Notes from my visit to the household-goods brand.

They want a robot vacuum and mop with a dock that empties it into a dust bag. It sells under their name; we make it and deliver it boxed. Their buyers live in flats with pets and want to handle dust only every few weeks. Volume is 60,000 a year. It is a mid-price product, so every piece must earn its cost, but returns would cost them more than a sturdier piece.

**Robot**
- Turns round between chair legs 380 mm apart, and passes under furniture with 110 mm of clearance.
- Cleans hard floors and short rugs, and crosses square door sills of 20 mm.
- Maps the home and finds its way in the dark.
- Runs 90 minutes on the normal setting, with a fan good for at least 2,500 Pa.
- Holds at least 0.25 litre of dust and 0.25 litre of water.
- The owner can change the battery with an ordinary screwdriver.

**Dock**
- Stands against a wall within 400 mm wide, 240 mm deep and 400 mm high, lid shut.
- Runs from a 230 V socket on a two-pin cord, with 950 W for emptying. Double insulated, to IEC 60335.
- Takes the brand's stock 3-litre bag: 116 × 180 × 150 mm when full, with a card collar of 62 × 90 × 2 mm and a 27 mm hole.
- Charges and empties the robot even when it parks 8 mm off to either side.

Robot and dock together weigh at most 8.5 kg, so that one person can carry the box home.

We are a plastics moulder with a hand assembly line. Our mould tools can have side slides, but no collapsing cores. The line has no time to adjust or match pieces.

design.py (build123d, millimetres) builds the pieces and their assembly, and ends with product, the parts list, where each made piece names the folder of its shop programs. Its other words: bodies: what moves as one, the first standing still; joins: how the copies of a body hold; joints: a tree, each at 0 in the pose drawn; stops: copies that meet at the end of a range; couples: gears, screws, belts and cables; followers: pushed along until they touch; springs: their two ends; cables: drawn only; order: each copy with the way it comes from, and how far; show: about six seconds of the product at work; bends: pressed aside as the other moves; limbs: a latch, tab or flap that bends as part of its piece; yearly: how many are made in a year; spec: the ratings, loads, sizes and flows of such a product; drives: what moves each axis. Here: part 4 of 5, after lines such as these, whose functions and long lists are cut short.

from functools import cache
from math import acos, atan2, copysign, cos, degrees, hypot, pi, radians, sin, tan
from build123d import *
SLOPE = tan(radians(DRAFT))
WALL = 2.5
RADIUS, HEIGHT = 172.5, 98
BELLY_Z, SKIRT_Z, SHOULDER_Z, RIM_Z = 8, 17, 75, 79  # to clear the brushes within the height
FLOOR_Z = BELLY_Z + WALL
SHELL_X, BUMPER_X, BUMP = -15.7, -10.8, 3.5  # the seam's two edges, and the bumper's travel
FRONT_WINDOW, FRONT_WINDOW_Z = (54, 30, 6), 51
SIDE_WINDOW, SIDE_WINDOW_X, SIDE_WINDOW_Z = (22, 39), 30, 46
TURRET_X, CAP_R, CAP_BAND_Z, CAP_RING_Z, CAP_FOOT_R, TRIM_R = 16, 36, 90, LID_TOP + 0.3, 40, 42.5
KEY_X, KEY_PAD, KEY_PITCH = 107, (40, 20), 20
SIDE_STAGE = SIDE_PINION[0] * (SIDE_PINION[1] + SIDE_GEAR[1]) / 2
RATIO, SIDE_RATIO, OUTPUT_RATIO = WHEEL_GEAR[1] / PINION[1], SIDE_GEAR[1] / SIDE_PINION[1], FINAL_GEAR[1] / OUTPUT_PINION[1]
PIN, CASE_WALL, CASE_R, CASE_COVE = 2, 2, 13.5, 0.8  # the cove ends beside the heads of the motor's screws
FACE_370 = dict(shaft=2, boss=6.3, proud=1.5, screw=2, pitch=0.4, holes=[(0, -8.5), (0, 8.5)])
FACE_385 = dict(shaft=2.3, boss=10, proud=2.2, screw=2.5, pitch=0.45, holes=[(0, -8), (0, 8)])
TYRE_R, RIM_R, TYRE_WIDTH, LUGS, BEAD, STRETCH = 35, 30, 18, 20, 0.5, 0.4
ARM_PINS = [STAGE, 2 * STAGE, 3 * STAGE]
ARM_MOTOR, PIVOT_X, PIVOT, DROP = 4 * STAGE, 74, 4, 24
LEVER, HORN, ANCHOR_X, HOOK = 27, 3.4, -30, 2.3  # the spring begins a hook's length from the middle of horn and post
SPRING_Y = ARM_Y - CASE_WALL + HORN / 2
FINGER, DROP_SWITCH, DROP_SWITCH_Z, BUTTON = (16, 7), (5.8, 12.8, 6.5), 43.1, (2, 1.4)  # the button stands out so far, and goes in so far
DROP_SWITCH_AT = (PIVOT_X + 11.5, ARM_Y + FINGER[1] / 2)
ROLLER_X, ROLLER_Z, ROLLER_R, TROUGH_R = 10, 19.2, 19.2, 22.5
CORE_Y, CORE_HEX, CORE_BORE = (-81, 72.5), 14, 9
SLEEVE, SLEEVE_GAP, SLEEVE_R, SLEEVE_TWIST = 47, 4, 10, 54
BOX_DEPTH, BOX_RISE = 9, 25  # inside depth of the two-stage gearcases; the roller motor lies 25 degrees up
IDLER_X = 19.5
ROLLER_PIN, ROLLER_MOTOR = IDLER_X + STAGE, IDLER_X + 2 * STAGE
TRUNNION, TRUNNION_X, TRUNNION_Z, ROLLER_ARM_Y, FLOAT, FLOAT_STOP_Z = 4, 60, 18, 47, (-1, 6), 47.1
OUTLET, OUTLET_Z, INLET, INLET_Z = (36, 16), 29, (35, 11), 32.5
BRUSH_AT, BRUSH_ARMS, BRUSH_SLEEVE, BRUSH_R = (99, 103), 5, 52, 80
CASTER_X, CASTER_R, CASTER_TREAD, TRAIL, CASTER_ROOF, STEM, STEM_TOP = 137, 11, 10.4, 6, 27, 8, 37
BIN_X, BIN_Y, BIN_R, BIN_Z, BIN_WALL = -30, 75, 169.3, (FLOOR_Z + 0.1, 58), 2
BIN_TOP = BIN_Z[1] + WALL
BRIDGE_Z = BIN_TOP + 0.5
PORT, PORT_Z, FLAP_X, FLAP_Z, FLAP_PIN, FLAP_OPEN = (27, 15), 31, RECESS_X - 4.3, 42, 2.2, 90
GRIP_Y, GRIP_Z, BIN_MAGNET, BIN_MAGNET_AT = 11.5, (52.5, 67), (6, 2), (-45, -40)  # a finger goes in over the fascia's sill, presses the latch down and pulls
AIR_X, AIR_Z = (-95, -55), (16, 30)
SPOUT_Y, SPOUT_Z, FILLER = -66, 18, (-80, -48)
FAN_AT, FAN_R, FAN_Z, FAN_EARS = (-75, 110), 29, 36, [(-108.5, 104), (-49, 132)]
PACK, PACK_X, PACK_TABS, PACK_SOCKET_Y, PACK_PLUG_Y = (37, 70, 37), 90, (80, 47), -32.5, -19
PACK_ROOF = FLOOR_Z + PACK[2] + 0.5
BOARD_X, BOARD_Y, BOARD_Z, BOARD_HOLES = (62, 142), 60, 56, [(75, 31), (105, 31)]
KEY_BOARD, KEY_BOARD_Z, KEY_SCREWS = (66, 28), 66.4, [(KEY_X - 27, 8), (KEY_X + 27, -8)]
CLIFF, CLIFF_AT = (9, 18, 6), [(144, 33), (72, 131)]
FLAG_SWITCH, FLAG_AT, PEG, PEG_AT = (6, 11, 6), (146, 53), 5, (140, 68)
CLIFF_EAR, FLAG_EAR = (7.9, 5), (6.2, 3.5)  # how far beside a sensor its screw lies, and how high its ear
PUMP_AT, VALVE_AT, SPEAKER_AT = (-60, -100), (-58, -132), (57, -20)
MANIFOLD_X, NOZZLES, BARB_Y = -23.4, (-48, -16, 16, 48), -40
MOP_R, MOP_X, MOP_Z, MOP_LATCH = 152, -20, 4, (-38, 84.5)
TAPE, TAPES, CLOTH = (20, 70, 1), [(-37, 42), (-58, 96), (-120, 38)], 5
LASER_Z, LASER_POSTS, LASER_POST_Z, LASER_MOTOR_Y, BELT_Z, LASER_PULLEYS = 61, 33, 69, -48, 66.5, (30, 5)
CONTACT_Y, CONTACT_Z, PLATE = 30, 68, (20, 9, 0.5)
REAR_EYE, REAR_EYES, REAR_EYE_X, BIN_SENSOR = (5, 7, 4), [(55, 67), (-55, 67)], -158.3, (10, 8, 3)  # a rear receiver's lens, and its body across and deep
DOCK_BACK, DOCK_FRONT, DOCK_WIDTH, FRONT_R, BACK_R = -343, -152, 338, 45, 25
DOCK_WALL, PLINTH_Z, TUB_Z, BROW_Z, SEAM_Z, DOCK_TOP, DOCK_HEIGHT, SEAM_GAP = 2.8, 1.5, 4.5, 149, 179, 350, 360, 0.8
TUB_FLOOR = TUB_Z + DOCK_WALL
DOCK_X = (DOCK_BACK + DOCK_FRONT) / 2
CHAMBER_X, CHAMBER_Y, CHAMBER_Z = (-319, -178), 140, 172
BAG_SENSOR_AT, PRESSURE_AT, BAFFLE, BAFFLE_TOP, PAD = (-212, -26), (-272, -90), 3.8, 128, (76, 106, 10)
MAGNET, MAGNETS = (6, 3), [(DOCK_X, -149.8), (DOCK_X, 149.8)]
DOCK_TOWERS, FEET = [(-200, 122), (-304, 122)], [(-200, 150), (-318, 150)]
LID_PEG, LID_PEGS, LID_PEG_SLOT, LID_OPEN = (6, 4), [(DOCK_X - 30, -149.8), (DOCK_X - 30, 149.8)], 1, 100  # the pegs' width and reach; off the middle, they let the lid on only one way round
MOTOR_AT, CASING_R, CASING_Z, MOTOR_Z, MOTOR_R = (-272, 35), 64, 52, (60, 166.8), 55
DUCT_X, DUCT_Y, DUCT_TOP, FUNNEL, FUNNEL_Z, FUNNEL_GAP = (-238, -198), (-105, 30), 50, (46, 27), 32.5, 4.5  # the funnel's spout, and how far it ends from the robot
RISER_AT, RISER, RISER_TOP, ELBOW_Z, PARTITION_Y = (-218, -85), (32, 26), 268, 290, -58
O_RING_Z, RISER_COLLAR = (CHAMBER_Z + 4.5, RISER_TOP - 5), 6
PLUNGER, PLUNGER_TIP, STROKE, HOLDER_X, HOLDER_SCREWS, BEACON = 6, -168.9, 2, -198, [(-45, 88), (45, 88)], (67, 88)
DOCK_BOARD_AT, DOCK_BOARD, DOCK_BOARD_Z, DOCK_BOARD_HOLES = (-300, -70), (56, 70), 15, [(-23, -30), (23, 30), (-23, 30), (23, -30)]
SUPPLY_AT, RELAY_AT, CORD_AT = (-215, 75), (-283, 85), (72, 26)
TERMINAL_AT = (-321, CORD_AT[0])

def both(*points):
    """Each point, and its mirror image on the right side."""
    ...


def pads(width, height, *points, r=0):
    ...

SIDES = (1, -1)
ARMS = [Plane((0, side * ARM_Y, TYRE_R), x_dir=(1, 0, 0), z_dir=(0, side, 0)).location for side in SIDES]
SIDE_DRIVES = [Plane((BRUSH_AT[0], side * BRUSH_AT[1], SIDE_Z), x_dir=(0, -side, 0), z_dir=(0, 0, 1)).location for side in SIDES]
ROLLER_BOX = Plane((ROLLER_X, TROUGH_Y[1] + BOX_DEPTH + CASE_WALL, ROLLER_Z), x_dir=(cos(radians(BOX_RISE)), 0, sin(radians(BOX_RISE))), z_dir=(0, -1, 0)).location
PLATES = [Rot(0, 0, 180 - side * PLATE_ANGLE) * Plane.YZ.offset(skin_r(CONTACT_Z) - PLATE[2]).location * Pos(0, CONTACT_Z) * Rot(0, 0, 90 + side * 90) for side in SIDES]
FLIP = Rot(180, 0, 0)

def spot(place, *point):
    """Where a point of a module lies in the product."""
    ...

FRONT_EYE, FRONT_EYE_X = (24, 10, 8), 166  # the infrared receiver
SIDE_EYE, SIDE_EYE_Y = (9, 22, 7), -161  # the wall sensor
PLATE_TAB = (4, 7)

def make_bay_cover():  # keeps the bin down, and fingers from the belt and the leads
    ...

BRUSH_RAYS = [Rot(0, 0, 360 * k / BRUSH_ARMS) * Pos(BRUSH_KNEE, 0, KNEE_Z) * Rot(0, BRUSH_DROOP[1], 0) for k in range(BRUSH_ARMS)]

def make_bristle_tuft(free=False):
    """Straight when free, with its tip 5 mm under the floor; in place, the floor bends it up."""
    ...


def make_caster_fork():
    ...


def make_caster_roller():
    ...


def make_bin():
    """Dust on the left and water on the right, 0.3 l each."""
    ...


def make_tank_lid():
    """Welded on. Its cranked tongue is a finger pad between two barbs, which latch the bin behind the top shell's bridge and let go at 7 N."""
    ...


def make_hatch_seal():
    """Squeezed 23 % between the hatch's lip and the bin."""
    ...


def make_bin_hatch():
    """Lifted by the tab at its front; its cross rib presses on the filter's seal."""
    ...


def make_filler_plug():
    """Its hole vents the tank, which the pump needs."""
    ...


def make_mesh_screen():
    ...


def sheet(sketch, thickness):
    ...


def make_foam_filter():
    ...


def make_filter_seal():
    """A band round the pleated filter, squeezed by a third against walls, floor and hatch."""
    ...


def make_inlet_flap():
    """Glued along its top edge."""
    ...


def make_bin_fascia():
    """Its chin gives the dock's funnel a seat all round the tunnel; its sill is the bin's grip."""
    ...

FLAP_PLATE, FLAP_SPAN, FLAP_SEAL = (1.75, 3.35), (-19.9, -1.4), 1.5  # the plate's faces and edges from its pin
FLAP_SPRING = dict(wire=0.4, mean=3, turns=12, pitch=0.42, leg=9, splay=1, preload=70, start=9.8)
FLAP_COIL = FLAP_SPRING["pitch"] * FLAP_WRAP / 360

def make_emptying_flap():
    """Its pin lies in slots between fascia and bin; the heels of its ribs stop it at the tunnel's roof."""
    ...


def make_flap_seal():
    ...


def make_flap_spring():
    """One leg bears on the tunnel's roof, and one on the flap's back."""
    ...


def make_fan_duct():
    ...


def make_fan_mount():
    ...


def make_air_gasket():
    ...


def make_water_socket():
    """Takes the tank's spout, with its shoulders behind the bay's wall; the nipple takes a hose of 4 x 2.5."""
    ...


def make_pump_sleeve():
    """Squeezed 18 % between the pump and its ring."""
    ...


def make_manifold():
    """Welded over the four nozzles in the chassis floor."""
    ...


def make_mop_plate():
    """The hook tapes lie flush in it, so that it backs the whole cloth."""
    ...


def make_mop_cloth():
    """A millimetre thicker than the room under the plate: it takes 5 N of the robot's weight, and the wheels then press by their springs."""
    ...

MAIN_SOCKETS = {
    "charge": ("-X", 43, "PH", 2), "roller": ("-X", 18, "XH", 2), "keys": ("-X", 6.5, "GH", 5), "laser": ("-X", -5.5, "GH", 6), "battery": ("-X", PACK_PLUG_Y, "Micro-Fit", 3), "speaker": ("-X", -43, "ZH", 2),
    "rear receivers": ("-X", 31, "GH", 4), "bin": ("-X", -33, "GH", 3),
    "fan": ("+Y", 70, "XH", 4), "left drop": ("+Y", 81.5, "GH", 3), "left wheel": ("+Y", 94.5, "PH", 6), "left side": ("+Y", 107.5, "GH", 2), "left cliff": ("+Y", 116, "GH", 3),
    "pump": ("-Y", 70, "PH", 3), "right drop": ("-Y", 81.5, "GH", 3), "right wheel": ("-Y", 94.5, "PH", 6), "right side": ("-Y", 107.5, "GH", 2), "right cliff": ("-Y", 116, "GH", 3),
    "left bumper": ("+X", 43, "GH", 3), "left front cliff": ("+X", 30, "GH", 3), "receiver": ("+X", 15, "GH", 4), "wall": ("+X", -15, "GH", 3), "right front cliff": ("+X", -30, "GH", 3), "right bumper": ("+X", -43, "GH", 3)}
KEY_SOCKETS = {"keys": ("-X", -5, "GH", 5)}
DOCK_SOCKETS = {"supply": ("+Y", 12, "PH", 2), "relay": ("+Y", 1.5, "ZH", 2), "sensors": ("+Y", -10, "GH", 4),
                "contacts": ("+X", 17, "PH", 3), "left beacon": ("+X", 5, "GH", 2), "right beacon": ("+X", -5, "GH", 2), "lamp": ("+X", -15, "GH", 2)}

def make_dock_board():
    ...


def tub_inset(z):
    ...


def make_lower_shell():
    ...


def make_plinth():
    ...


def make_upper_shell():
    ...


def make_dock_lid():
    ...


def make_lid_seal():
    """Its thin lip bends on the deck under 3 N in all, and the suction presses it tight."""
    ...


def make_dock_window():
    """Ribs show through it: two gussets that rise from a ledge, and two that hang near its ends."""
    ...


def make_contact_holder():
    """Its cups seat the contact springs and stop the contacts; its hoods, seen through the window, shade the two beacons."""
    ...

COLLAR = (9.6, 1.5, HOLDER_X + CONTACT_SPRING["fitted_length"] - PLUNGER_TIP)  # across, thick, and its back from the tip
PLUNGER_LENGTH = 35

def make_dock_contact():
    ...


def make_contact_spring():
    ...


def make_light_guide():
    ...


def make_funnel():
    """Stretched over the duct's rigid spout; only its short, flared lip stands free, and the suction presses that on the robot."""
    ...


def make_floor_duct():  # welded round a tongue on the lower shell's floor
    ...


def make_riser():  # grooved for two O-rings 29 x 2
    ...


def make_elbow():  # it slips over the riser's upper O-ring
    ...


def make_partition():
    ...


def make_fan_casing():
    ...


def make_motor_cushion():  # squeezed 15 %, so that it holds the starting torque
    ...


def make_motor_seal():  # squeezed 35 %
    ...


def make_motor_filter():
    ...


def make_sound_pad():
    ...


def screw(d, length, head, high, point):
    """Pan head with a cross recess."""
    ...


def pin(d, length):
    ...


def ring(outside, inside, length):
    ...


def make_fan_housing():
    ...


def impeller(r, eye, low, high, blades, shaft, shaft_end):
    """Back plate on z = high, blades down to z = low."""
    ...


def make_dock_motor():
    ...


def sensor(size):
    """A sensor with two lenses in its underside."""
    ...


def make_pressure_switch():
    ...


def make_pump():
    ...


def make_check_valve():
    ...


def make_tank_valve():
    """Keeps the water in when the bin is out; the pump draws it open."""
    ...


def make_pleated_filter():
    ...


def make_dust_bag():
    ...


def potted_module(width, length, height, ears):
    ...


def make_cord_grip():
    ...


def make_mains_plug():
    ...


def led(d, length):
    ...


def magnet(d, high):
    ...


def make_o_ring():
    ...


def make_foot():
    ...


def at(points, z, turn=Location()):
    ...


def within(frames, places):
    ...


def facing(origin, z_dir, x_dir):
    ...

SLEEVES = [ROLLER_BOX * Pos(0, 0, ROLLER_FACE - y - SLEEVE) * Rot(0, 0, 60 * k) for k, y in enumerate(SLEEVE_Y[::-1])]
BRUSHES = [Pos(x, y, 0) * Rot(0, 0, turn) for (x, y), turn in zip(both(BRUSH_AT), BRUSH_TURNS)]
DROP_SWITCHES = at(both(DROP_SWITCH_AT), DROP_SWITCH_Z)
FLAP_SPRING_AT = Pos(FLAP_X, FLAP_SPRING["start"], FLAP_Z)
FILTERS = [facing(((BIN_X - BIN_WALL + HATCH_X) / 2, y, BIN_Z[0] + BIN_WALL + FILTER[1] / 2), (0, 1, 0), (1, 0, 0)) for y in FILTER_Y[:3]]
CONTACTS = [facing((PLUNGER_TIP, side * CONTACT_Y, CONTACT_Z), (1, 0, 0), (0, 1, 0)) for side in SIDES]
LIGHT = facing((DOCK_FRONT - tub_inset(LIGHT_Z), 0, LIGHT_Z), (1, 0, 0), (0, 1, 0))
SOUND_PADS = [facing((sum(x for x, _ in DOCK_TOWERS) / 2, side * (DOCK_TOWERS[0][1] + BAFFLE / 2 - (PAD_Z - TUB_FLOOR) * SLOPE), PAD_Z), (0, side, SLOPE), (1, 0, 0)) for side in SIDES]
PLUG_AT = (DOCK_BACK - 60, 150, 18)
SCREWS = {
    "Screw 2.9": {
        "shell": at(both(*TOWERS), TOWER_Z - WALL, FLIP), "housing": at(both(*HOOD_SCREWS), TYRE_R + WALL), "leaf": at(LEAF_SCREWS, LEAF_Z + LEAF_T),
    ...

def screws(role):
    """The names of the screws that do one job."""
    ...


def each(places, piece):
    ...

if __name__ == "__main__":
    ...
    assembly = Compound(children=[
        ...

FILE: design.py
        *each(within(BRUSHES, BRUSH_RAYS), make_bristle_tuft()),  # Bristle tuft
        Pos(CASTER_X, 0, 0) * make_caster_fork(),  # Caster fork-1
        facing((CASTER_X - TRAIL, 0, CASTER_R), (0, 1, 0), (1, 0, 0)) * make_caster_roller(),  # Caster roller-1
        facing((CASTER_X - TRAIL, -9, CASTER_R), (0, 1, 0), (1, 0, 0)) * pin(3, 18),  # Caster pin-1
        Pos(CASTER_X, 0, STEM_TOP + 0.2) * ring(12, 4.3, 1),  # Caster washer-1
        make_bin(),  # Bin-1
        make_tank_lid(),  # Tank lid-1
        make_bin_hatch(),  # Bin hatch-1
        make_bin_fascia(),  # Bin fascia-1
        Pos(*FILLER, BIN_TOP) * make_filler_plug(),  # Filler plug-1
        FILTERS[0] * make_mesh_screen(),  # Mesh screen-1
        FILTERS[1] * make_foam_filter(),  # Foam filter-1
        FILTERS[2] * make_pleated_filter(),  # Pleated filter-1
        FILTERS[2] * Pos(0, 0, 3) * make_filter_seal(),  # Filter seal-1
        Pos(0, 0, BIN_Z[1] - 2.8) * make_hatch_seal(),  # Hatch seal-1
        facing((BIN_X - BIN_WALL - (BIN_Z[1] - SPOUT_Z) * SLOPE, SPOUT_Y, SPOUT_Z), (1, 0, 0), (0, 1, 0)) * make_tank_valve(),  # Tank valve-1
        make_bay_cover(),  # Bay cover-1
        facing((BIN_X - BIN_WALL - (BIN_Z[1] - INLET_Z - 3) * SLOPE, 0, INLET_Z + 3), (-1, 0, SLOPE), (0, 1, 0)) * make_inlet_flap(),  # Inlet flap-1
        Pos(FLAP_X, 0, FLAP_Z) * make_emptying_flap(),  # Emptying flap-1
        facing((FLAP_X + FLAP_PLATE[1], 0, FLAP_Z), (1, 0, 0), (0, 1, 0)) * make_flap_seal(),  # Flap seal-1
        FLAP_SPRING_AT * make_flap_spring(),  # Flap spring-1
        Pos(*BIN_MAGNET_AT, BIN_TOP - BIN_MAGNET[1] - 0.1) * magnet(*BIN_MAGNET),  # Bin magnet-1
        Pos(*BIN_MAGNET_AT, BRIDGE_Z + WALL) * sheet(pads(*BIN_SENSOR[:2]), BIN_SENSOR[2]),  # Bin sensor-1
        make_fan_duct(),  # Fan duct-1
        facing((sum(AIR_X) / 2, BIN_Y + WALL - 4, FLOOR_Z + 11.7), (0, 1, 0), (1, 0, 0)) * make_air_gasket(),  # Air gasket-1
        Pos(*FAN_AT, FAN_Z - 3.7) * make_fan_mount(),  # Fan mount-1
        Pos(*FAN_AT, FAN_Z) * make_fan_housing(),  # Fan-1
        Pos(*FAN_AT, FAN_Z) * impeller(24, 12, 3, 14.3, 9, 3, 26.8),  # Fan impeller-1
        Pos(*PUMP_AT, FLOOR_Z) * make_pump(),  # Water pump-1
        Pos(*PUMP_AT, FLOOR_Z) * make_pump_sleeve(),  # Pump sleeve-1
        Pos(*VALVE_AT, FLOOR_Z) * Rot(0, 0, -30) * make_check_valve(),  # Check valve-1
        Pos(BIN_X - 0.2, SPOUT_Y, SPOUT_Z) * make_water_socket(),  # Water socket-1
        Pos(MANIFOLD_X, 0, FLOOR_Z) * make_manifold(),  # Manifold-1
        make_mop_plate(),  # Mop plate-1
        *each(at(both(*TAPES), MOP_Z), sheet(pads(*TAPE[:2], r=3), TAPE[2])),  # Hook tape
        make_mop_cloth(),  # Mop cloth-1
        make_lower_shell(),  # Lower shell-1
        make_upper_shell(),  # Upper shell-1
        make_plinth(),  # Plinth-1
        *each(at(both(*FEET), 3), make_foot()),  # Foot
        make_dock_lid(),  # Dock lid-1
        make_lid_seal(),  # Lid seal-1
        *each(at(MAGNETS, DOCK_TOP - MAGNET[1]) + at(MAGNETS, DOCK_TOP), magnet(*MAGNET)),  # Lid magnet
        *each([Pos(*RISER_AT, z) for z in O_RING_Z], make_o_ring()),  # Riser seal
        Pos(*BAG_SENSOR_AT, CHAMBER_Z) * FLIP * sensor(CLIFF),  # Bag sensor-1
        Pos(*PRESSURE_AT, CHAMBER_Z) * make_pressure_switch(),  # Pressure switch-1
        make_dock_window(),  # Dock window-1
        make_contact_holder(),  # Contact holder-1
        *each(CONTACTS, make_dock_contact()),  # Dock contact
        *each(within(CONTACTS, [Pos(0, 0, HOLDER_X - PLUNGER_TIP)]), make_contact_spring()),  # Contact spring
        *each([facing((HOLDER_X - 3, side * BEACON[0], BEACON[1]), (1, 0, 0), (0, 1, 0)) for side in SIDES], led(5, 8.6)),  # Beacon
        LIGHT * make_light_guide(),  # Light guide-1
        LIGHT * Pos(0, 0, -9.5) * led(3, 5.16),  # Status lamp-1
        make_funnel(),  # Funnel-1
        make_floor_duct(),  # Floor duct-1
        Pos(*RISER_AT, DUCT_TOP) * make_riser(),  # Riser-1
        Pos(*RISER_AT, ELBOW_Z) * make_elbow(),  # Elbow-1
        make_partition(),  # Partition-1
        make_dust_bag(),  # Dust bag-1
        Pos(*MOTOR_AT, 0) * make_fan_casing(),  # Fan casing-1
        Pos(*MOTOR_AT, CASING_Z + WALL) * make_motor_cushion(),  # Motor cushion-1
        Pos(*MOTOR_AT, 0) * make_dock_motor(),  # Dock fan-1
        Pos(*MOTOR_AT, MOTOR_Z[1]) * impeller(46, 18, -6, -33.8, 11, 8, MOTOR_Z[0] + 4.2 - MOTOR_Z[1]),  # Dock fan impeller-1
        Pos(*MOTOR_AT, CHAMBER_Z - 8) * make_motor_seal(),  # Motor seal-1
        Pos(*MOTOR_AT, CHAMBER_Z + WALL) * make_motor_filter(),  # Motor filter-1
        *each(SOUND_PADS, make_sound_pad()),  # Sound pad
        Pos(*DOCK_BOARD_AT, DOCK_BOARD_Z) * make_dock_board(),  # Dock board-1
        Pos(*SUPPLY_AT, TUB_FLOOR + 9) * potted_module(38, 62, 24, 36),  # Power supply-1
        Pos(*RELAY_AT, TUB_FLOOR + 9) * potted_module(24, 30, 20, 20),  # Fan relay-1
        Pos(*TERMINAL_AT, TUB_FLOOR + 9) * potted_module(20, 30, 20, 20),  # Terminal block-1
        facing((DOCK_BACK + tub_inset(CORD_AT[1]) - 0.08, *CORD_AT), (-1, 0, 0), (0, 1, 0)) * make_cord_grip(),  # Cord grip-1
        facing(PLUG_AT, (0, 1, 0), (0, 0, 1)) * make_mains_plug(),  # Mains plug-1
        *each(SCREWS["Screw 2.9"], screw(2.9, 9.5, 5.5, 2.4, 2.3)),  # Screw 2.9
        *each(SCREWS["Screw 2.2"], screw(2.2, 6.5, 4.2, 1.83, 1.75)),  # Screw 2.2
        *each(SCREWS["Long screw"], screw(2.2, 19, 4.2, 1.83, 1.75)),  # Long screw
        *each(SCREWS["Motor screw"], screw(2, 5, 4, 1.6, 0.3)),  # Motor screw
        *each(SCREWS["Roller motor screw"], screw(2.5, 5, 5, 2.1, 0.35)),  # Roller motor screw
        *each(SCREWS["Laser screw"], screw(2.2, 9.5, 4.2, 1.83, 1.75)),  # Laser screw
    ])


# ---------------------------------------------------------------- The product

WHITE, BLACK, GREY, SMOKED, NATURAL = "white plastic", "black plastic", "#9a9ca0 plastic", "#26272a plastic", "#ecebe2 plastic"
ACETAL = "acetal (POM)"
MADE = [
    ("PC-ABS", WHITE, ["Top shell", "Turret cap", "Bumper", "Bin fascia"]),
    ("ABS", WHITE, ["Dock lid", "Floor duct", "Elbow", "Partition"]),
    ("ABS V0", WHITE, ["Lower shell", "Upper shell"]),
    ("PC", "#d4d5d7 plastic", ["Lid"]),
    ("PC-ABS", BLACK, ["Chassis", "Battery cover", "Bay cover", "Left wheel housing", "Right wheel housing", "Fan duct", "Manifold", "Mop plate", "Emptying flap"]),
    ("ABS", BLACK, ["Plinth", "Contact holder", "Roller core"]),
    ("PC-ABS", "#38393c plastic", ["Bumper strip", "Trim ring", "Wheel", "Roller guard"]),
    ("ABS", GREY, ["Wheel gearcase", "Left gear cover", "Right gear cover", "Roller housing"]),
    ("PA6", GREY, ["Roller gearcase", "Roller gear cover"]),
    (ACETAL, GREY, ["Side gearcase", "Side gear cover"]),
    ("ABS", "chrome", ["Side bezel"]),
    ("PC", SMOKED, ["Front window", "Side window", "Dock window"]),
    ("PC", "clear", ["Light guide"]),
    ("PC", "#b9c2c8 plastic", ["Bin", "Tank lid", "Bin hatch"]),
    ("PP", WHITE, ["Mesh screen"]),
    ("PP V0", BLACK, ["Fan casing"]),
    ("PVC", GREY, ["Riser"]),
    (ACETAL, NATURAL, ["Compound gear", "Final gear", "Side compound gear", "Roller gear", "Roller plug", "Bearing cap", "Pivot cap"]),
    (ACETAL, BLACK, ["Caster roller"]),
    ("PA6", "#e4dcc0 plastic", ["Output gear", "Idler gear", "Brush gear"]),
    ("PA6", BLACK, ["Caster fork"]),
    ("TPE", "#3c3d40 plastic", ["Side brush"]),
    ("silicone", "#bfc0c3 plastic", ["Key pad"]),
    ("silicone", "black rubber", ["Funnel", "Inlet duct", "Filler plug", "Pump sleeve", "Lid seal"]),
    ("rubber NR", "black rubber", ["Tyre", "Motor cushion", "Fan mount", "Inlet flap", "Floor blade", "Flap seal"]),
    ("rubber NR", "#d8502a plastic", ["Roller sleeve"]),
    ("rubber EPDM", "black rubber", ["Water socket", "Hatch seal"]),
    ("foam", "black rubber", ["Foam filter", "Filter seal", "Air gasket", "Motor seal", "Motor filter"]),
    ("felt", "#55565a plastic", ["Sound pad"]),
    ("fabric", "#8d939b plastic", ["Mop cloth"]),
    ("brass C360", "brass", ["Motor pinion", "Roller pinion", "Side pinion"]),
    ("brass C260", "nickel", ["Charging plate", "Dock contact"]),
    ("stainless steel 304", "stainless steel", ["Wheel axle"]),
    ("stainless spring steel 301", "stainless steel", ["Leaf spring", "Flap spring"]),
    ("spring steel", "steel", ["Wheel spring", "Contact spring"]),
    ("FR4", "green", ["Main board", "Key board", "Dock board"])]
STANDARD = {"Screw 2.9": "TAPPING 2.9x9.5", "Screw 2.2": "TAPPING 2.2x6.5", "Long screw": "TAPPING 2.2x19", "Motor screw": "ISO7045 M2x5", "Roller motor screw": "ISO7045 M2.5x5", "Laser screw": "TAPPING 2.2x9.5",
            "Long gear pin": "ISO2338 2x21", "Short gear pin": "ISO2338 2x11", "Spring ring": "DIN6799 4", "Riser seal": "ORING 29x2", "Lid magnet": "MAGNET 6x3", "Bin magnet": "MAGNET 6x2",
            "Bearing inner ring": "BEARING 683", "Bearing outer ring": "BEARING 683", "Foot": "FOOT 10x3", "Beacon": "LED 5", "Status lamp": "LED 3"}
# What each bought unit is, and for each of its pieces the finish, material and grams
UNITS = {
    "DC motor 370, 12 V 4 W, with knurled 2 mm shaft and magnetic Hall encoder": {"Wheel motor": ("zinc steel", "steel", 56), "Wheel motor rotor": ("steel", "steel", 2.5)},
    "DC motor 385, 14.4 V 10 W, with knurled 2.3 mm shaft": {"Roller motor": ("zinc steel", "steel", 74), "Roller motor rotor": ("steel", "steel", 1.1)},
    "DC motor 310, 12 V 1 W, with knurled 2 mm shaft": {"Side motor": ("zinc steel", "steel", 27), "Side motor rotor": ("steel", "steel", 0.6)},
    "brushless fan motor 14.4 V 30 W with impeller for 3000 Pa, and driver": {"Fan": (BLACK, "PBT-GF30", 95), "Fan impeller": (GREY, "PBT-GF30", 25)},
    "vacuum fan with universal motor 230 V 950 W, double insulated, with thermal cut-out": {"Dock fan": ("zinc steel", "steel", 1000), "Dock fan impeller": ("aluminium", "steel", 90)},
    "laser distance scanner 5 V 2 W, class 1, with motor and optical encoder": {"Laser base": (BLACK, "PC", 85), "Laser rotor": (BLACK, "PC", 60), "Laser pulley": (NATURAL, ACETAL, 1)},
    "round drive belt 65 x 1.5, fitted with 7 % of stretch": {"Laser belt": ("black rubber", "rubber", 0.5)},
    "lithium-ion battery pack 14.4 V 2600 mAh, 4 x 18650, keyed, with protection board and thermistor": {"Battery": ("#2a62c8 plastic", "PVC", 200)},
    "blade socket for a battery pack, 3 poles, 10 A": {"Battery socket": (BLACK, "PBT-GF30", 2)},
    "infrared cliff sensor 3.3 V": {"Cliff sensor": (SMOKED, "PC", 3)},
    "infrared wall sensor 3.3 V": {"Wall sensor": (BLACK, "PC", 3)},
    "twin infrared receiver 3.3 V": {"Dock receiver": (BLACK, "PC", 3)},
    "infrared receiver 3.3 V with 5 mm lens": {"Rear receiver": (SMOKED, "PC", 0.5)},
    "Hall sensor 3.3 V": {"Bin sensor": (BLACK, "PBT-GF30", 0.5)},
    "reflective infrared sensor 5 V": {"Bag sensor": (SMOKED, "PC", 3)},
    "vacuum switch 30 V 0.1 A, set to 20 kPa": {"Pressure switch": (BLACK, "PBT-GF30", 6)},
    "slotted optical sensor 3.3 V": {"Bumper switch": (BLACK, "PC", 1)},
    "subminiature microswitch 30 V 0.1 A": {"Drop switch": (BLACK, "PBT-GF30", 1), "Switch button": ("red plastic", "PBT-GF30", 0.1)},
    "diaphragm water pump 5 V 1 W": {"Water pump": (NATURAL, "PP", 35)},
    "one-way valve for 4 mm hose, polycarbonate body": {"Check valve": (NATURAL, "PC", 2)},
    "loudspeaker 20 mm 8 ohm 1 W": {"Speaker": (BLACK, "ABS", 4)},
    "sintered bronze bush 5 x 8 x 4": {"Axle bush": ("bronze", "sintered bronze", 0.8)},
    "grooved pin ISO 8740 4 x 30, stainless A2": {"Pivot pin": ("stainless steel", "stainless steel 304", 3)},
    "grooved pin ISO 8740 3 x 18, stainless A2": {"Caster pin": ("stainless steel", "stainless steel 304", 1)},
    "straight wire 1.5 x 39, stainless A2": {"Guard bar": ("stainless steel", "stainless steel 304", 0.5)},
    "large washer ISO 7093 4.3 x 12 x 1": {"Caster washer": ("zinc steel", "steel", 0.8)},
    "silicone duckbill valve for a 3.5 mm bore, opening at 3 kPa": {"Tank valve": ("black rubber", "silicone", 0.1)},
    "nylon bristle strip": {"Bristle strip": (BLACK, "PA6", 0.7)},
    "nylon bristle tuft": {"Bristle tuft": ("#85868a plastic", "PA6", 0.15)},
    "pleated filter HEPA H13": {"Pleated filter": (WHITE, "card", 14)},
    "hook-and-loop tape": {"Hook tape": (BLACK, "fabric", 0.75)},
    "nonwoven dust bag 3 l with card collar": {"Dust bag": (WHITE, "fabric", 30)},
    "potted power supply 230 V to 24 V 1.2 A, class II, with mains fuse": {"Power supply": (BLACK, "PBT-GF30", 110)},
    "potted solid-state relay 230 V 10 A with fuse, 5 V input": {"Fan relay": (BLACK, "PBT-GF30", 30)},
    "shrouded terminal block 250 V, 2 poles, with cord clamp and fuse T6.3 A": {"Terminal block": (BLACK, "PA6", 18)},
    "cord grommet with bend relief": {"Cord grip": (WHITE, "TPE", 3)},
    "mains plug CEE 7/17 on 1.5 m of cord": {"Mains plug": (WHITE, "PVC", 110)}}


def tapped(d, pitch, points, start, end):
    return [{"male": False, "d": d, "pitch": pitch, "from": [x, y, start], "to": [x, y, end]} for x, y in points]


PIECES = {name: {"folder": name.lower().replace(" ", "_"), "material": material, "finish": finish} for material, finish, names in MADE for name in names}
PIECES |= {name: {"bought": what} for name, what in STANDARD.items()}
PIECES |= {name: {"bought": what, "finish": finish, "material": material, "grams": grams} for what, parts in UNITS.items() for name, (finish, material, grams) in parts.items()}
for name, face in (("Wheel motor", FACE_370), ("Roller motor", FACE_385), ("Side motor", FACE_370)):
    PIECES[name]["threads"] = tapped(face["screw"], face["pitch"], face["holes"], 0, -3.5)
for name in ("Leaf spring", "Bristle tuft"):
    PIECES[name]["flexible"] = True

X, Y, Z, BACK, RIGHT, DOWN = [1, 0, 0], [0, 1, 0], [0, 0, 1], [-1, 0, 0], [0, -1, 0], [0, 0, -1]
BODIES, JOINS, JOINTS, COUPLES, FOLLOWERS, STOPS, SPRINGS, DRIVES, BENDS = {}, [], [], [], [], [], [], [], []


def names(piece, *numbers):
    return [f"{piece}-{k}" for k in numbers]


def join(how, base, *others):
    JOINS.extend([other, base, how] for other in others)


def joint(name, on, copies, place, axis, kind="hinge", **words):
    """A body, and the joint that it moves on."""
    BODIES[name] = copies
    JOINTS.append({"name": name, "type": kind, "on": on, "moves": name, "at": list(place), "axis": axis, **words})


def mesh(follower, driver, ratio, *between):
    COUPLES.append({"follows": follower, "drive": driver, "ratio": -ratio, "between": list(between)})


def put(copies, way=None, travel=40, **words):
    step = {"put": [copies] if isinstance(copies, str) else copies, **words}
    return step | {"from": way, "travel": travel} if way else step


def group(name, *steps):
    return {"group": name, "steps": list(steps)}


def wheel_module(k, hand, place):
    """One drive wheel: three spur stages of 12:33 and one of 10:26 in the swing arm, 54:1."""
    side, cover, case = SIDES[k - 1], f"{hand.title()} gear cover-1", f"Wheel gearcase-{k}"
    out, inward, arm = [0, side, 0], [0, -side, 0], f"{hand} arm"
    gears, pins, bushes = names("Output gear", k) + names("Compound gear", 2 * k - 1, 2 * k), names("Long gear pin", *range(3 * k - 2, 3 * k + 1)), names("Axle bush", 2 * k - 1, 2 * k)
    motor, rotor, pinion_copy, final, axle, clip, wheel, tyre, pivot = (f"{piece}-{k}" for piece in ("Wheel motor", "Wheel motor rotor", "Motor pinion", "Final gear", "Wheel axle", "Spring ring", "Wheel", "Tyre", "Pivot pin"))
    joint(arm, "robot", [case, cover, motor, pivot, *pins, *bushes, *screws(arm), *screws(f"{hand} motor")], spot(place, PIVOT_X, 0, 0), RIGHT, range=[0, DROP], lifted=True)
    joint(f"{hand} wheel", arm, [axle, final, clip, wheel, tyre], spot(place, 0, 0, 0), Y)
    train = [(f"{hand} wheel", final)]
    for n, (x, gear) in enumerate(zip(ARM_PINS, gears)):
        joint(f"{hand} gear {3 - n}", arm, [gear], spot(place, x, 0, 0), Y)
        train.append((f"{hand} gear {3 - n}", gear))
    joint(f"{hand} rotor", arm, [rotor, pinion_copy], spot(place, ARM_MOTOR, 0, 0), Y)
    train.append((f"{hand} rotor", pinion_copy))
    for (driver, big), (follower, small) in zip(train, train[1:]):
        mesh(follower, driver, OUTPUT_RATIO if big == final else RATIO, small, big)
    join("press", case, bushes[0], pivot, *pins)
    join("press", cover, bushes[1])
    join("press", axle, final, wheel)
    join("press", wheel, tyre)
    join("press", rotor, pinion_copy)
    join("snap", axle, clip)
    joint(f"{hand} switch", "robot", [f"Switch button-{k}"], spot(DROP_SWITCHES[k - 1], 0, 0, 0), DOWN, "slide", range=[-BUTTON[1], 0])
    FOLLOWERS.append({"joint": f"{hand} switch", "between": [f"Switch button-{k}", case], "toward": 1})
    STOPS.extend([{"joint": arm, "at": 0, "between": [case, f"{hand.title()} wheel housing-1"]}, {"joint": arm, "at": DROP, "between": [case, "Chassis-1"]}])
    SPRINGS.append({"copy": f"Wheel spring-{k}", "from": ["robot", [ANCHOR_X + HOOK, side * SPRING_Y, TYRE_R + LEVER]], "to": [arm, [PIVOT_X - HOOK, side * SPRING_Y, TYRE_R + LEVER]]})
    DRIVES.append({"joint": f"{hand} wheel", "by": [motor, rotor], "rated": 0.095, "peak": 0.33, "speed": 540})
    return group(arm, put(case), put([bushes[0]], out), put(pins + [pivot], inward), put([motor, rotor], out), put(screws(f"{hand} motor"), inward), put(pinion_copy, inward), *[put(gear, inward) for gear in gears[::-1]],
                 group(f"{hand} axle", put(axle), put(clip, BACK, 15)), put(f"@{hand} axle", inward, 45), put(final, inward), put(cover, inward), put(bushes[1], inward), put(screws(arm), inward), put(wheel, out), put(tyre, out))


def side_module(k, hand, place):
    """One side brush: two spur stages of 10:64, 41:1."""
    case, cover, motor, rotor, pinion_copy, compound, gear, brush = (f"{piece}-{k}" for piece in ("Side gearcase", "Side gear cover", "Side motor", "Side motor rotor", "Side pinion", "Side compound gear", "Brush gear", "Side brush"))
    tufts, name = names("Bristle tuft", *range(BRUSH_ARMS * (k - 1) + 1, BRUSH_ARMS * k + 1)), f"{hand} brush"
    joint(name, "robot", [gear, brush, *tufts, *screws(name)], spot(place, 0, 0, 0), Z)
    joint(f"{name} gear", "robot", [compound], spot(place, SIDE_STAGE, 0, 0), Z)
    joint(f"{name} rotor", "robot", [rotor, pinion_copy], spot(place, 2 * SIDE_STAGE, 0, 0), Z)
    mesh(f"{name} gear", name, SIDE_RATIO, compound, gear)
    mesh(f"{name} rotor", f"{name} gear", SIDE_RATIO, pinion_copy, compound)
    join("press", case, f"Short gear pin-{k + 2}")
    join("press", rotor, pinion_copy)
    join("overmould", brush, *tufts)
    BENDS.extend([tuft, brushed] for tuft in tufts for brushed in (f"Tyre-{k}", f"Wheel-{k}"))  # a dropped wheel pushes the bristles aside
    DRIVES.append({"joint": name, "by": [motor, rotor], "rated": 0.02, "peak": 0.08, "speed": 960})
    drive = group(f"{hand} side drive", put(case), put(f"Short gear pin-{k + 2}", DOWN), put([motor, rotor], Z), put(screws(f"{hand} side motor"), DOWN), put(pinion_copy, DOWN), put(compound, DOWN), put(gear, DOWN), put(cover, DOWN),
                  put(screws(f"{hand} side cover"), DOWN))
    rays = [put(tuft, list((BRUSHES[k - 1] * ray).x_axis.direction), 15) for tuft, ray in zip(tufts, BRUSH_RAYS)]
    return [drive, put(f"@{hand} side drive", Z, 70), put(screws(f"{hand} side drive"), Z, 60), group(name, put(brush), *rays), put(f"@{name}", DOWN, 20), put(screws(name), DOWN, 15)]


joint("travel", "dock", [], (0, 0, 0), X, "turn-slide", about=Z, range={"slide": [0, 500], "turn": [-180, 180]}, loose=True, after={"travel.slide": 100})
JOINTS[0]["moves"] = "robot"
BODIES.clear()
WHEEL_STEPS = [wheel_module(k + 1, hand, ARMS[k]) for k, hand in enumerate(("left", "right"))]
SIDE_STEPS = [step for k, hand in enumerate(("left", "right")) for step in side_module(k + 1, hand, SIDE_DRIVES[k])]

# Roller: 12:33 twice, with an idler, 7.6:1, in a frame whose weight keeps the roller on the floor
STRIPS, SLEEVE_COPIES = names("Bristle strip", *range(1, 7)), names("Roller sleeve", 1, 2, 3)
joint("roller frame", "robot", ["Roller housing-1", "Roller gearcase-1", "Roller gear cover-1", "Roller motor-1", "Bearing cap-1", "Bearing outer ring-1", "Roller guard-1", "Floor blade-1", "Inlet duct-1", *names("Guard bar", 1, 2),
                                *names("Short gear pin", 1, 2), *screws("roller box"), *screws("roller motor")], (TRUNNION_X, 0, TRUNNION_Z), Y, range=list(FLOAT), holds_by="load", lifted=True)
joint("roller", "roller frame", ["Roller core-1", "Roller gear-1", "Roller plug-1", "Bearing inner ring-1", *SLEEVE_COPIES, *STRIPS], (ROLLER_X, 0, ROLLER_Z), Y)
joint("roller idler", "roller frame", ["Idler gear-1"], spot(ROLLER_BOX, IDLER_X, 0, 0), Y)
joint("roller gear", "roller frame", ["Compound gear-5"], spot(ROLLER_BOX, ROLLER_PIN, 0, 0), Y)
joint("roller rotor", "roller frame", ["Roller motor rotor-1", "Roller pinion-1"], spot(ROLLER_BOX, ROLLER_MOTOR, 0, 0), Y)
mesh("roller idler", "roller", 1, "Idler gear-1", "Roller gear-1")
mesh("roller gear", "roller idler", RATIO, "Compound gear-5", "Idler gear-1")
mesh("roller rotor", "roller gear", RATIO, "Roller pinion-1", "Compound gear-5")
STOPS += [{"joint": "roller frame", "at": end, "between": ["Roller housing-1", stop]} for end, stop in zip(FLOAT, ("Chassis-1", "Top shell-1"))]
join("press", "Roller core-1", "Roller plug-1", *SLEEVE_COPIES)
for k, sleeve in enumerate(SLEEVE_COPIES):
    join("glue", sleeve, *STRIPS[2 * k:2 * k + 2])
join("press", "Roller plug-1", "Bearing inner ring-1")
join("press", "Bearing cap-1", "Bearing outer ring-1")
join("press", "Roller gearcase-1", *names("Short gear pin", 1, 2))
join("press", "Roller motor rotor-1", "Roller pinion-1")
join("press", "Roller housing-1", "Inlet duct-1")
join("snap", "Roller housing-1", "Roller guard-1")
join("overmould", "Roller guard-1", *names("Guard bar", 1, 2))
join("snap", "Roller guard-1", "Floor blade-1")

joint("caster", "robot", ["Caster fork-1", "Caster pin-1", "Caster washer-1", *screws("caster")], (CASTER_X, 0, CASTER_ROOF), Z)
joint("caster roller", "caster", ["Caster roller-1"], (CASTER_X - TRAIL, 0, CASTER_R), Y)
join("press", "Caster fork-1", "Caster pin-1")

joint("laser", "robot", ["Laser rotor-1"], (TURRET_X, 0, BELT_Z), Z)
joint("laser rotor", "robot", ["Laser pulley-1"], (TURRET_X, LASER_MOTOR_Y, BELT_Z), Z)
COUPLES.append({"follows": "laser rotor", "drive": "laser", "between": ["Laser pulley-1", "Laser rotor-1"], "belt": "Laser belt-1"})
joint("fan", "robot", ["Fan impeller-1"], (*FAN_AT, FAN_Z), Z)
joint("dock fan", "dock", ["Dock fan impeller-1"], (*MOTOR_AT, MOTOR_Z[1]), Z)
DRIVES += [{"joint": "roller", "by": ["Roller motor-1", "Roller motor rotor-1"], "rated": 0.05, "peak": 0.2, "speed": 7800},
           {"joint": "laser", "by": ["Laser base-1", "Laser pulley-1"], "rated": 0.003, "peak": 0.01, "speed": 1980},
           {"joint": "fan", "by": ["Fan-1", "Fan impeller-1"], "rated": 0.011, "peak": 0.02, "speed": 108000},
           {"joint": "dock fan", "by": ["Dock fan-1", "Dock fan impeller-1"], "rated": 0.18, "peak": 0.4, "speed": 180000}]

joint("bumper", "robot", ["Bumper-1", "Bumper strip-1", "Front window-1", "Side bezel-1", "Side window-1", "Dock receiver-1", "Wall sensor-1"], (RADIUS, 0, SKIRT_Z), BACK, "slide", range=[0, BUMP])
STOPS += [{"joint": "bumper", "at": end, "between": ["Bumper strip-1", "Chassis-1"]} for end in (0, BUMP)]
join("weld", "Bumper-1", "Bumper strip-1")
join("glue", "Bumper-1", "Front window-1", "Side bezel-1")
join("glue", "Side bezel-1", "Side window-1")
join("glue", "Front window-1", "Dock receiver-1")
join("glue", "Side window-1", "Wall sensor-1")

joint("bin", "robot", ["Bin-1", "Tank lid-1", "Bin hatch-1", "Bin fascia-1", "Filler plug-1", "Inlet flap-1", "Tank valve-1", "Hatch seal-1", "Bin magnet-1", "Flap spring-1",
                       "Mesh screen-1", "Foam filter-1", "Pleated filter-1", "Filter seal-1"], (BIN_X, 0, FLOOR_Z), BACK, "slide", range=[0, 150], comes_out=True, after={"bin latch": 4, "travel.slide": 200})
# Its spring holds the flap shut on a rubber seal; the dock's suction draws it up against the tunnel's roof.
joint("emptying flap", "bin", ["Emptying flap-1", "Flap seal-1"], (FLAP_X, 0, FLAP_Z), Y, range=[0, FLAP_OPEN])
STOPS += [{"joint": "emptying flap", "at": FLAP_OPEN, "between": ["Emptying flap-1", "Bin fascia-1"]}]
SPRINGS.append({"copy": "Flap spring-1", "from": ["bin", spot(FLAP_SPRING_AT * Rot(0, FLAP_SPRING["splay"], 0), -FLAP_SPRING["leg"], 0, FLAP_SPRING["mean"] / 2)],
                "to": ["emptying flap", spot(FLAP_SPRING_AT, FLAP_SPRING["mean"] / 2, FLAP_COIL, -FLAP_SPRING["leg"])]})
join("glue", "Emptying flap-1", "Flap seal-1")
join("glue", "Tank lid-1", "Bin magnet-1")
join("weld", "Bin-1", "Tank lid-1")
join("glue", "Bin-1", "Bin fascia-1", "Inlet flap-1")
join("press", "Bin-1", "Hatch seal-1", "Tank valve-1")
join("glue", "Bin hatch-1", "Hatch seal-1")
join("glue", "Pleated filter-1", "Filter seal-1")
join("press", "Tank lid-1", "Filler plug-1")

join("glue", "Top shell-1", "Lid-1", "Trim ring-1", *names("Charging plate", 1, 2))  # double-sided tape
join("glue", "Top shell-1", *names("Rear receiver", 1, 2))
join("glue", "Bay cover-1", "Bin sensor-1")
join("press", "Pump sleeve-1", "Chassis-1", "Water pump-1")
join("weld", "Chassis-1", "Manifold-1", "Fan duct-1")
join("press", "Chassis-1", "Water socket-1")
join("glue", "Chassis-1", "Speaker-1", "Check valve-1", "Battery socket-1")
join("glue", "Fan duct-1", "Air gasket-1", "Fan mount-1")
join("glue", "Left wheel housing-1", "Drop switch-1")
join("glue", "Right wheel housing-1", "Drop switch-2")
HOOK_TAPES = names("Hook tape", *range(1, 2 * len(TAPES) + 1))
join("snap", "Chassis-1", "Mop plate-1")
join("glue", "Mop plate-1", *HOOK_TAPES)
join("sew", "Mop cloth-1", *HOOK_TAPES)  # the cloth's loops cling to the hooks and peel off

# Two pairs of magnets, one at each end, hold the lid shut with 12 N against 3 N of its seal's lip. It lifts off whole, so no open lid can tip the dock.
joint("dock lid", "dock", ["Dock lid-1", "Lid seal-1", *names("Lid magnet", 3, 4)], (DOCK_X, 0, DOCK_TOP), Z, "slide", range=[0, LID_OPEN], holds_by="hand", comes_out=True)
STOPS.append({"joint": "dock lid", "at": 0, "between": ["Dock lid-1", "Upper shell-1"]})
for k, hand in enumerate(("left", "right")):
    joint(f"{hand} contact", "dock", [f"Dock contact-{k + 1}"], spot(CONTACTS[k], 0, 0, 0), X, "slide", range=[-STROKE, STROKE])
    STOPS += [{"joint": f"{hand} contact", "at": end, "between": [f"Dock contact-{k + 1}", stop]} for end, stop in ((-STROKE, "Contact holder-1"), (STROKE, "Dock window-1"))]
    SPRINGS.append({"copy": f"Contact spring-{k + 1}", "from": ["dock", spot(CONTACTS[k], 0, 0, HOLDER_X - PLUNGER_TIP)], "to": [f"{hand} contact", spot(CONTACTS[k], 0, 0, COLLAR[2])]})
join("press", "Dock lid-1", "Lid seal-1")
join("glue", "Dock lid-1", *names("Lid magnet", 3, 4))
join("glue", "Upper shell-1", "Motor seal-1", "Bag sensor-1", "Pressure switch-1", *names("Lid magnet", 1, 2))
join("glue", "Lower shell-1", "Dock window-1", "Light guide-1", *names("Sound pad", 1, 2))
join("weld", "Lower shell-1", "Floor duct-1")
join("snap", "Lower shell-1", "Cord grip-1")
join("glue", "Light guide-1", "Status lamp-1")
join("glue", "Contact holder-1", *names("Beacon", 1, 2))
join("press", "Floor duct-1", "Funnel-1")
join("glue", "Floor duct-1", "Riser-1")
join("press", "Elbow-1", "Riser seal-2", "Dust bag-1")
join("press", "Riser-1", *names("Riser seal", 1, 2))
join("glue", "Elbow-1", "Partition-1")
join("press", "Upper shell-1", "Motor filter-1", "Riser seal-1")
join("press", "Motor cushion-1", "Dock fan-1")
join("glue", "Plinth-1", *names("Foot", 1, 2, 3, 4))

ROBOT_STEPS = [
    put("Chassis-1"), put(["Manifold-1", "Fan duct-1", "Water socket-1"], Z, 70), put("Air gasket-1", Z, 70),
    put([*names("Cliff sensor", 1, 2, 3, 4), *names("Bumper switch", 1, 2), "Speaker-1", "Pump sleeve-1", "Check valve-1"], Z, 70), put(screws("sensors"), Z), put("Water pump-1", Z),
    put("Battery socket-1", DOWN, 60),
    group("caster", put("Caster fork-1"), put("Caster roller-1", DOWN), put("Caster pin-1", Y)), put("@caster", DOWN), put("Caster washer-1", Z), put(screws("caster"), Z),
    group("roller brush", put("Roller core-1"), *[put(sleeve, RIGHT, 160) for sleeve in SLEEVE_COPIES],
          *[put(strip, list((place * Rot(0, 0, SLEEVE_TWIST / 2)).y_axis.direction), 20) for strip, place in zip(STRIPS, within(SLEEVES, [Location(), Rot(0, 0, 180)]))],
          put("Roller plug-1", RIGHT), put(["Bearing inner ring-1", "Bearing outer ring-1"], RIGHT), put("Bearing cap-1", RIGHT)),
    group("roller drive", put("Roller gearcase-1"), put(names("Short gear pin", 1, 2), Y), put(["Roller motor-1", "Roller motor rotor-1"], RIGHT), put(screws("roller motor"), Y), put("Roller pinion-1", Y), put("Compound gear-5", Y),
          put("Idler gear-1", Y), put("Roller gear-1", Y), put("Roller gear cover-1", Y)),
    group("guard", put("Roller guard-1"), put(names("Guard bar", 1, 2), Z), put("Floor blade-1", DOWN, 15)),
    group("roller frame", put("Roller housing-1"), put("@roller drive", Y, 60), put(screws("roller box"), Y),
          put("@roller brush", path=[[0, -6, -0.9], [0, 0, -50]], turn={"at": [ROLLER_X, CORE_Y[1] - 0.6, ROLLER_Z], "axis": X, "angle": 8.5}), put("@guard", DOWN), put("Inlet duct-1", BACK)),
    put("@roller frame", Z, 70), *[put(f"Pivot cap-{k + 1}", path=[[0, 0, 2.4], [12, 3 * side, 2.4], [12, 3 * side, 60]]) for k, side in enumerate(SIDES)], put(screws("pivot"), Z),
    *SIDE_STEPS, *WHEEL_STEPS, put("@left arm", Z, 70), put("@right arm", Z, 70),
    put(["Left wheel housing-1", "Right wheel housing-1"], Z, 50), put(screws("housing"), Z), put(names("Wheel spring", 1, 2), Z), *[put([f"Drop switch-{k}", f"Switch button-{k}"], Z) for k in (1, 2)],
    put("Bay cover-1", Z), put(screws("bay"), Z), put("Bin sensor-1", Z),
    put("Fan mount-1", Z), put(["Fan-1", "Fan impeller-1"], Z), put(screws("fan"), Z), put(names("Leaf spring", 1, 2), Z, 50), put(screws("leaf"), Z), put("Main board-1", Z), put(screws("board"), Z),
    group("bumper", put("Bumper-1"), put("Front window-1", BACK), put("Side bezel-1", Y), put("Side window-1", Y), put("Dock receiver-1", BACK), put("Wall sensor-1", Y), put("Bumper strip-1", DOWN)),
    put("@bumper", path=[[0, 0, 5], [200, 0, 5]]),

    group("top", put("Top shell-1"), put(names("Rear receiver", 1, 2), path=[[4.6, 0, 0], [0, 0, -60]]),
          put("Turret cap-1", DOWN), put(["Laser base-1", "Laser rotor-1", "Laser pulley-1"], DOWN), put("Laser belt-1", in_place="wound"), put(screws("laser"), DOWN), put("Key pad-1", DOWN), put("Key board-1", DOWN),
          put(screws("keys"), DOWN), *[put(f"Charging plate-{k + 1}", list(place.z_axis.direction), 12) for k, place in enumerate(PLATES)]),
    put("@top", Z, 80), put(screws("shell"), DOWN, 70), put("Lid-1", Z), put("Trim ring-1", Z), put("Battery-1", DOWN, 50), put("Battery cover-1", DOWN), put(screws("battery"), DOWN),
    group("bin", put("Bin-1"), put("Inlet flap-1", path=[[-10, 0, 0], [-10, 0, 50]]), put("Tank valve-1", path=[[-9, 0, 0], [0, 0, 50]]), put("Tank lid-1", Z), put(["Filler plug-1", "Bin magnet-1"], Z),
          group("flap", put("Emptying flap-1"), put("Flap seal-1", X), put("Flap spring-1", Y, 15)), group("fascia", put("Bin fascia-1"), put("@flap", X, 20)), put("@fascia", BACK),
          put("Mesh screen-1", Z, 50), put("Foam filter-1", Z, 50), group("filter", put("Pleated filter-1"), put("Filter seal-1", Y)), put("@filter", Z, 50),
          group("hatch", put("Bin hatch-1"), put("Hatch seal-1", DOWN)), put("@hatch", Z)),
    put("@bin", BACK, 150),
    put("Mop plate-1", DOWN), put(HOOK_TAPES, DOWN), put("Mop cloth-1", DOWN)]
ORDER = [
    put("Lower shell-1"), put("Plinth-1", DOWN), put(screws("plinth"), Z), put(names("Foot", 1, 2, 3, 4), DOWN), put("Cord grip-1", BACK),
    put(["Dock board-1", "Power supply-1", "Fan relay-1", "Terminal block-1"], Z, 170), put(screws("dock board") + screws("modules"), Z),
    group("window", put("Dock window-1"), put(names("Dock contact", 1, 2), BACK), put(names("Contact spring", 1, 2), BACK), put("Contact holder-1", BACK), put(names("Beacon", 1, 2), BACK), put(screws("holder"), BACK)),
    put("@window", path=[[-10, 0, 0], [0, 0, 140]]), put("Light guide-1", BACK, 15), put("Status lamp-1", BACK, 10), put("Floor duct-1", path=[[0, 0, 1.5], [-29, 0, 0], [0, 0, 180]]), put("Funnel-1", X),
    *[put(f"Sound pad-{k + 1}", path=[[0, 5 * side, 0], [0, 0, 170]]) for k, side in enumerate(SIDES)], put("Fan casing-1", Z, 170), put(screws("casing"), Z, 160), put("Motor cushion-1", Z, 130), put(["Dock fan-1", "Dock fan impeller-1"], Z, 130),
    group("riser", put("Riser-1"), put("Riser seal-1", Z, 100), put("Riser seal-2", Z, 15)), put("@riser", Z, 130),
    group("bag", put("Elbow-1"), put("Partition-1", Y), put("Dust bag-1", Y)),
    group("lid", put("Dock lid-1"), put(["Lid seal-1", *names("Lid magnet", 3, 4)], DOWN)),
    group("chamber", put("Upper shell-1"), put(["Motor seal-1", "Bag sensor-1", "Pressure switch-1"], DOWN), put(names("Lid magnet", 1, 2), Z), put("Motor filter-1", Z, 190), put("@bag", Z, 190), put("@lid", Z)),
    put("@chamber", Z, 110), put(screws("dock"), DOWN, 180), put("Mains plug-1", Z),
    group("robot", *ROBOT_STEPS), put("@robot", X, 200)]


def copies_in(steps):
    return [copy for step in steps for copy in (copies_in(step["steps"]) if "steps" in step else step["put"]) if copy[0] != "@"]


MOVING = {copy for copies in BODIES.values() for copy in copies}
BODIES = {"dock": ["Lower shell-1"], "robot": [copy for copy in copies_in(ROBOT_STEPS) if copy not in MOVING], **BODIES}

# Rails of the robot, each motor and sensor on the cable that bears the name of its socket in MAIN_SOCKETS:
#   24 V 1.2 A from the dock's contacts, through "charge" to the buck charger, 16.8 V 0.6 A, which feeds the pack ahead of the main switch; the pack's thermistor comes in on "battery".
#   14.4 V 5 A from the pack, through its protection, a fuse and the main switch, a MOSFET that the power key closes and the processor holds; switched off, nothing draws on the pack.
#     On it: two DRV8870 bridges of 3.6 A for the wheel motors (1.5 A stalled), low-side MOSFETs for the roller motor (3 A stalled) and the side motors (0.5 A), each with a flyback diode
#     and a shunt by which a jam is seen, and the fan's own driver (2.1 A) with a speed and a tacho line.
#   5 V 2 A from a TPS5430, fed through diodes by the switched pack or by the dock, so that a flat robot starts on its dock: laser unit (0.4 A, serial line and motor speed),
#     pump through a MOSFET (0.2 A), and the speaker's amplifier.
#   3.3 V 2 A from an AP63203: a Linux module with 128 MB and Wi-Fi, which reads the laser, maps and plans; the motors' processor and gyro; and inputs for two encoders (in the wheel cables),
#     four cliff sensors, two bumper switches, two drop switches, wall sensor, bin sensor, one front and two rear dock receivers, and keys.
#   There are no brakes; the power key, a fully dropped wheel or a missing bin stops every drive.
# Rails of the dock: 230 V through the terminal block's fuse, and 4.2 A of it through the relay to the fan (class II: no metal can be touched); 24 V 1.2 A from the supply to the board, and through a polyfuse to the contacts;
#   5 V 0.1 A from an AP63205 for the controller, the relay's input, two beacons, the status lamp and two sensors: the fan doesn't start without a bag, and stops at a full one.
OUTWARD = {"+X": X, "-X": BACK, "+Y": Y, "-Y": RIGHT}


def mouth(sockets, name, xs, ys, z, shift=(0, 0)):
    """Where a cable enters its socket, and the way that it then runs."""
    edge, along, series, _ = sockets[name]
    x, y = {"+X": (xs[1], along), "-X": (xs[0], along), "+Y": (along, ys[1]), "-Y": (along, ys[0])}[edge]
    return (x + shift[0], y + shift[1], z + {"PH": 4.4, "XH": 5, "GH": 3.7, "ZH": 3.5, "Micro-Fit": 4}[series]), [-v for v in OUTWARD[edge]]


def main(name):
    return mouth(MAIN_SOCKETS, name, BOARD_X, (-BOARD_Y, BOARD_Y), BOARD_Z)


def dock(name):
    return mouth(DOCK_SOCKETS, name, *[(-size / 2, size / 2) for size in DOCK_BOARD], DOCK_BOARD_Z, DOCK_BOARD_AT)


def terminal(offset):
    return (TERMINAL_AT[0] + 10, TERMINAL_AT[1] + offset, CORD_AT[1]), X


def lead(d, finish, start, way, end, on="robot", rides=None):
    """A cable between two ends, each a place and a direction, along a way of points. Its first end may ride on another body."""
    points = [Vector(p) for p in (start[0], *way, end[0])]
    turns = [(b - a).normalized() + (c - b).normalized() for a, b, c in zip(points, points[1:], points[2:])]
    directions = [[round(v, 3) for v in Vector(direction).normalized()] for direction in (start[1], *turns, end[1])]
    return {"d": d, "finish": finish, "through": [[rides if rides and k == 0 else on, [round(v, 2) for v in p], direction] for k, (p, direction) in enumerate(zip(points, directions))]}


def pair(d, start, way, end, on="robot", rides=None):
    """A red and a black wire side by side, lying flat at the socket. A lead's signal cores run with them."""
    beside, offsets = Vector(Z).cross(Vector(end[1])), []
    for _, _, direction in lead(d, None, start, way, end)["through"][::-1]:
        beside = (beside - Vector(direction) * beside.dot(Vector(direction))).normalized()
        offsets.insert(0, beside * d / 2)
    wires = [lead(d, finish, start, way, end, on, rides) for finish in (RED, RETURN)]
    for wire, side in zip(wires, SIDES):
        for point, offset in zip(wire["through"], offsets):
            point[1] = [round(v, 2) for v in Vector(point[1]) + offset * side]
    return wires


def handed(side, *points):
    return [(x, side * y, z) for x, y, z in points]


RED, RETURN, HOSE, LIVE, NEUTRAL = "red rubber", "black rubber", "white rubber", "brown rubber", "blue rubber"
CABLES = []
for side, hand in zip(SIDES, ("left", "right")):
    CABLES += [
        *pair(1.6, ((ARM_MOTOR, side * 148.5, TYRE_R + 10.5), Z), handed(side, (65, 142, 59), (88, 122, 61), (94, 85, 60.5)), main(f"{hand} wheel"), rides=f"{hand} arm"),
        *pair(0.9, ((DROP_SWITCH_AT[0], side * DROP_SWITCH_AT[1], DROP_SWITCH_Z + DROP_SWITCH[2] + 3), Z), handed(side, (85.5, 96, 60), (83, 78, 62)), main(f"{hand} drop")),
        *pair(0.9, ((BRUSH_AT[0], side * 74.2, 49), Z), handed(side, (102, 74, 56), (106, 70, 60)), main(f"{hand} side")),
        *pair(0.9, ((CLIFF_AT[1][0] + 2, side * CLIFF_AT[1][1], FLOOR_Z + CLIFF[2]), Z), handed(side, (79, 129, 34), (100, 110, 52), (115, 82, 59)), main(f"{hand} cliff")),
        *pair(0.9, ((CLIFF_AT[0][0] + 2, side * CLIFF_AT[0][1], FLOOR_Z + CLIFF[2]), Z), handed(side, (150, 31, 36), (153, 30, 53)), main(f"{hand} front cliff")),
        *pair(0.9, ((FLAG_AT[0] - FLAG_EAR[0] - 2.4, side * (FLAG_AT[1] - 4), 14.5), BACK), handed(side, (130, 46, 20), (137, 43, 40), (150, 43, 53)), main(f"{hand} bumper")),
        lead(1.5, RED if side > 0 else RETURN, (spot(PLATES[side < 0], PLATE[0] / 2 + 1.25, 0, -PLATE_TAB[1]), X), [(-120, 20 + side * 24, 68), (-60, 44 + side, 68), (20, 45 + side, 66), (48, 43.5 + side, 61)], main("charge")),
        lead(1.5, RED if side > 0 else RETURN, ((PLUNGER_TIP - PLUNGER_LENGTH + 1, side * CONTACT_Y, CONTACT_Z - PLUNGER / 2), DOWN), [(-205, side * CONTACT_Y - 9, 55), (-228, -47 + side, 58), (-251, -53 + side, 43), (-259, -53 + side, 24)], dock("contacts"), "dock", f"{hand} contact")]
CABLES += [
    *pair(1.6, ((PACK_X, PACK_SOCKET_Y + 2, PACK_ROOF + 4.5), Y), [(86, -20, 53), (68, -16, 52), (55, -19, 45), (46, -18, 50), (48, -17, 59)], main("battery")),
    *pair(1.3, (spot(ROLLER_BOX, ROLLER_MOTOR - 9.85, 0, BOX_DEPTH + CASE_WALL + 40.5), RIGHT), [(44, 24, 39), (50, 18, 55)], main("roller"), rides="roller frame"),
    *pair(1.4, ((FAN_AT[0] + 6, FAN_AT[1] - 12, FAN_Z + 28.8), RIGHT), [(-52, 81, 66.5), (10, 76, 64.5), (58, 75, 61)], main("fan")),
    # The leads of laser and keys have service loops: they are plugged in while the top shell is held a hand's breadth up
    *pair(1.1, ((TURRET_X + 14, -6, LASER_Z), DOWN), [(36, -6, 52), (41, -6, 36), (44, 4, 20), (48, 32, 16), (57, 39, 16), (63, 26, 19), (61, 4, 33), (52, -6, 45), (51, -6, 55)], main("laser")),
    *pair(0.9, ((KEY_X - KEY_BOARD[0] / 2, KEY_SOCKETS["keys"][1], KEY_BOARD_Z + 3.7), BACK),
          [(65, -11, 70.5), (72, -23, 70.5), (108, -26, 70), (119, -35, 69.5), (108, -44, 69.5), (70, -39, 69), (59, -20, 67), (55, 0, 64)], main("keys")),
    *pair(0.9, ((REAR_EYE_X + REAR_EYE[2], *REAR_EYES[0]), X), [(-138, 53, 67.5), (-60, 53, 67.5), (20, 55, 66), (42, 53, 60), (52, 44, 56), (55, 34, 57.5)], main("rear receivers")),
    *pair(0.9, ((REAR_EYE_X + REAR_EYE[2], *REAR_EYES[1]), X), [(-135, -50, 68), (-108, -22, 71), (-82, 26, 71), (-50, 48, 71), (20, 51, 67), (39, 50, 59), (49, 42, 55.5), (53, 31, 57)], main("rear receivers")),
    *pair(0.9, ((BIN_MAGNET_AT[0] + BIN_SENSOR[0] / 2, BIN_MAGNET_AT[1], BRIDGE_Z + WALL + 2), X), [(-24, -48, 67), (2, -60, 67.5), (34, -64, 65), (48, -54, 58), (52, -43, 56), (55, -35, 58)], main("bin")),
    *pair(0.9, ((FRONT_EYE_X - 5, -4, FRONT_WINDOW_Z), BACK), [(154, 0, 52)], main("receiver"), rides="bumper"),
    *pair(0.9, ((SIDE_WINDOW_X, SIDE_EYE_Y + 6, SIDE_WINDOW_Z + 8), Y), [(37, -146.5, 59), (70, -143, 68), (120, -100, 67), (150, -50, 66), (155, -24, 62)], main("wall"), rides="bumper"),
    *pair(1, ((PUMP_AT[0] - 10.5, PUMP_AT[1], 26), BACK), [(-80, -93, 33), (-77, -86, 57), (-56, -72, 68), (-14, -68, 66), (58, -76, 61)], main("pump")),
    *pair(0.9, ((*SPEAKER_AT, FLOOR_Z + 7), Z), [(54, -32, 32), (50, -41, 52)], main("speaker")),
    # Water, from the tank's socket through pump and valve to the nozzles
    lead(4, HOSE, ((BIN_X + 7.2, SPOUT_Y, SPOUT_Z + 12), Z), [(-20, -76, 60), (-27, -82, 68), (-48, -92, 68)], ((PUMP_AT[0] + 5, PUMP_AT[1], FLOOR_Z + 41), DOWN)),
    lead(4, HOSE, ((PUMP_AT[0] - 5, PUMP_AT[1], FLOOR_Z + 41), Z), [(-63, -111, 69), (-59, -130, 64)], ((*VALVE_AT, FLOOR_Z + 24), DOWN)),
    lead(4, HOSE, ((VALVE_AT[0] + 5, VALVE_AT[1] + 8.7, FLOOR_Z + 13), [0.5, 0.87, 0]), [(-48, -108, 23), (-43, -89, 28), (-21, -75, 37), (-17, -61, 40), (-21, -45, 34)], ((MANIFOLD_X, BARB_Y, FLOOR_Z + 11), DOWN)),
    # Dock
    lead(5.8, "white rubber", (PLUG_AT, RIGHT), [(-405, 120, 16), (-398, 84, 24), (DOCK_BACK - 30, *CORD_AT), (DOCK_BACK - 14, *CORD_AT)], ((TERMINAL_AT[0] - 10, *CORD_AT), X), "dock"),
    lead(2, LIVE, terminal(10), [], ((RELAY_AT[0] - 12, RELAY_AT[1] - 3, CORD_AT[1]), X), "dock"),
    lead(2, LIVE, terminal(5), [(-294, 64, 27), (-255, 59, 28)], ((SUPPLY_AT[0] - 19, SUPPLY_AT[1] - 12, 28), X), "dock"),
    lead(2, NEUTRAL, terminal(-5), [(-296, 56, 27), (-255, 54, 28)], ((SUPPLY_AT[0] - 19, SUPPLY_AT[1] - 20, 28), X), "dock"),
    lead(2, NEUTRAL, terminal(-10), [(-300, 59, 35), (-310, 56, 54), (-315, 40, 70)], ((MOTOR_AT[0] - 43, MOTOR_AT[1], MOTOR_Z[0] + 22), Z), "dock"),
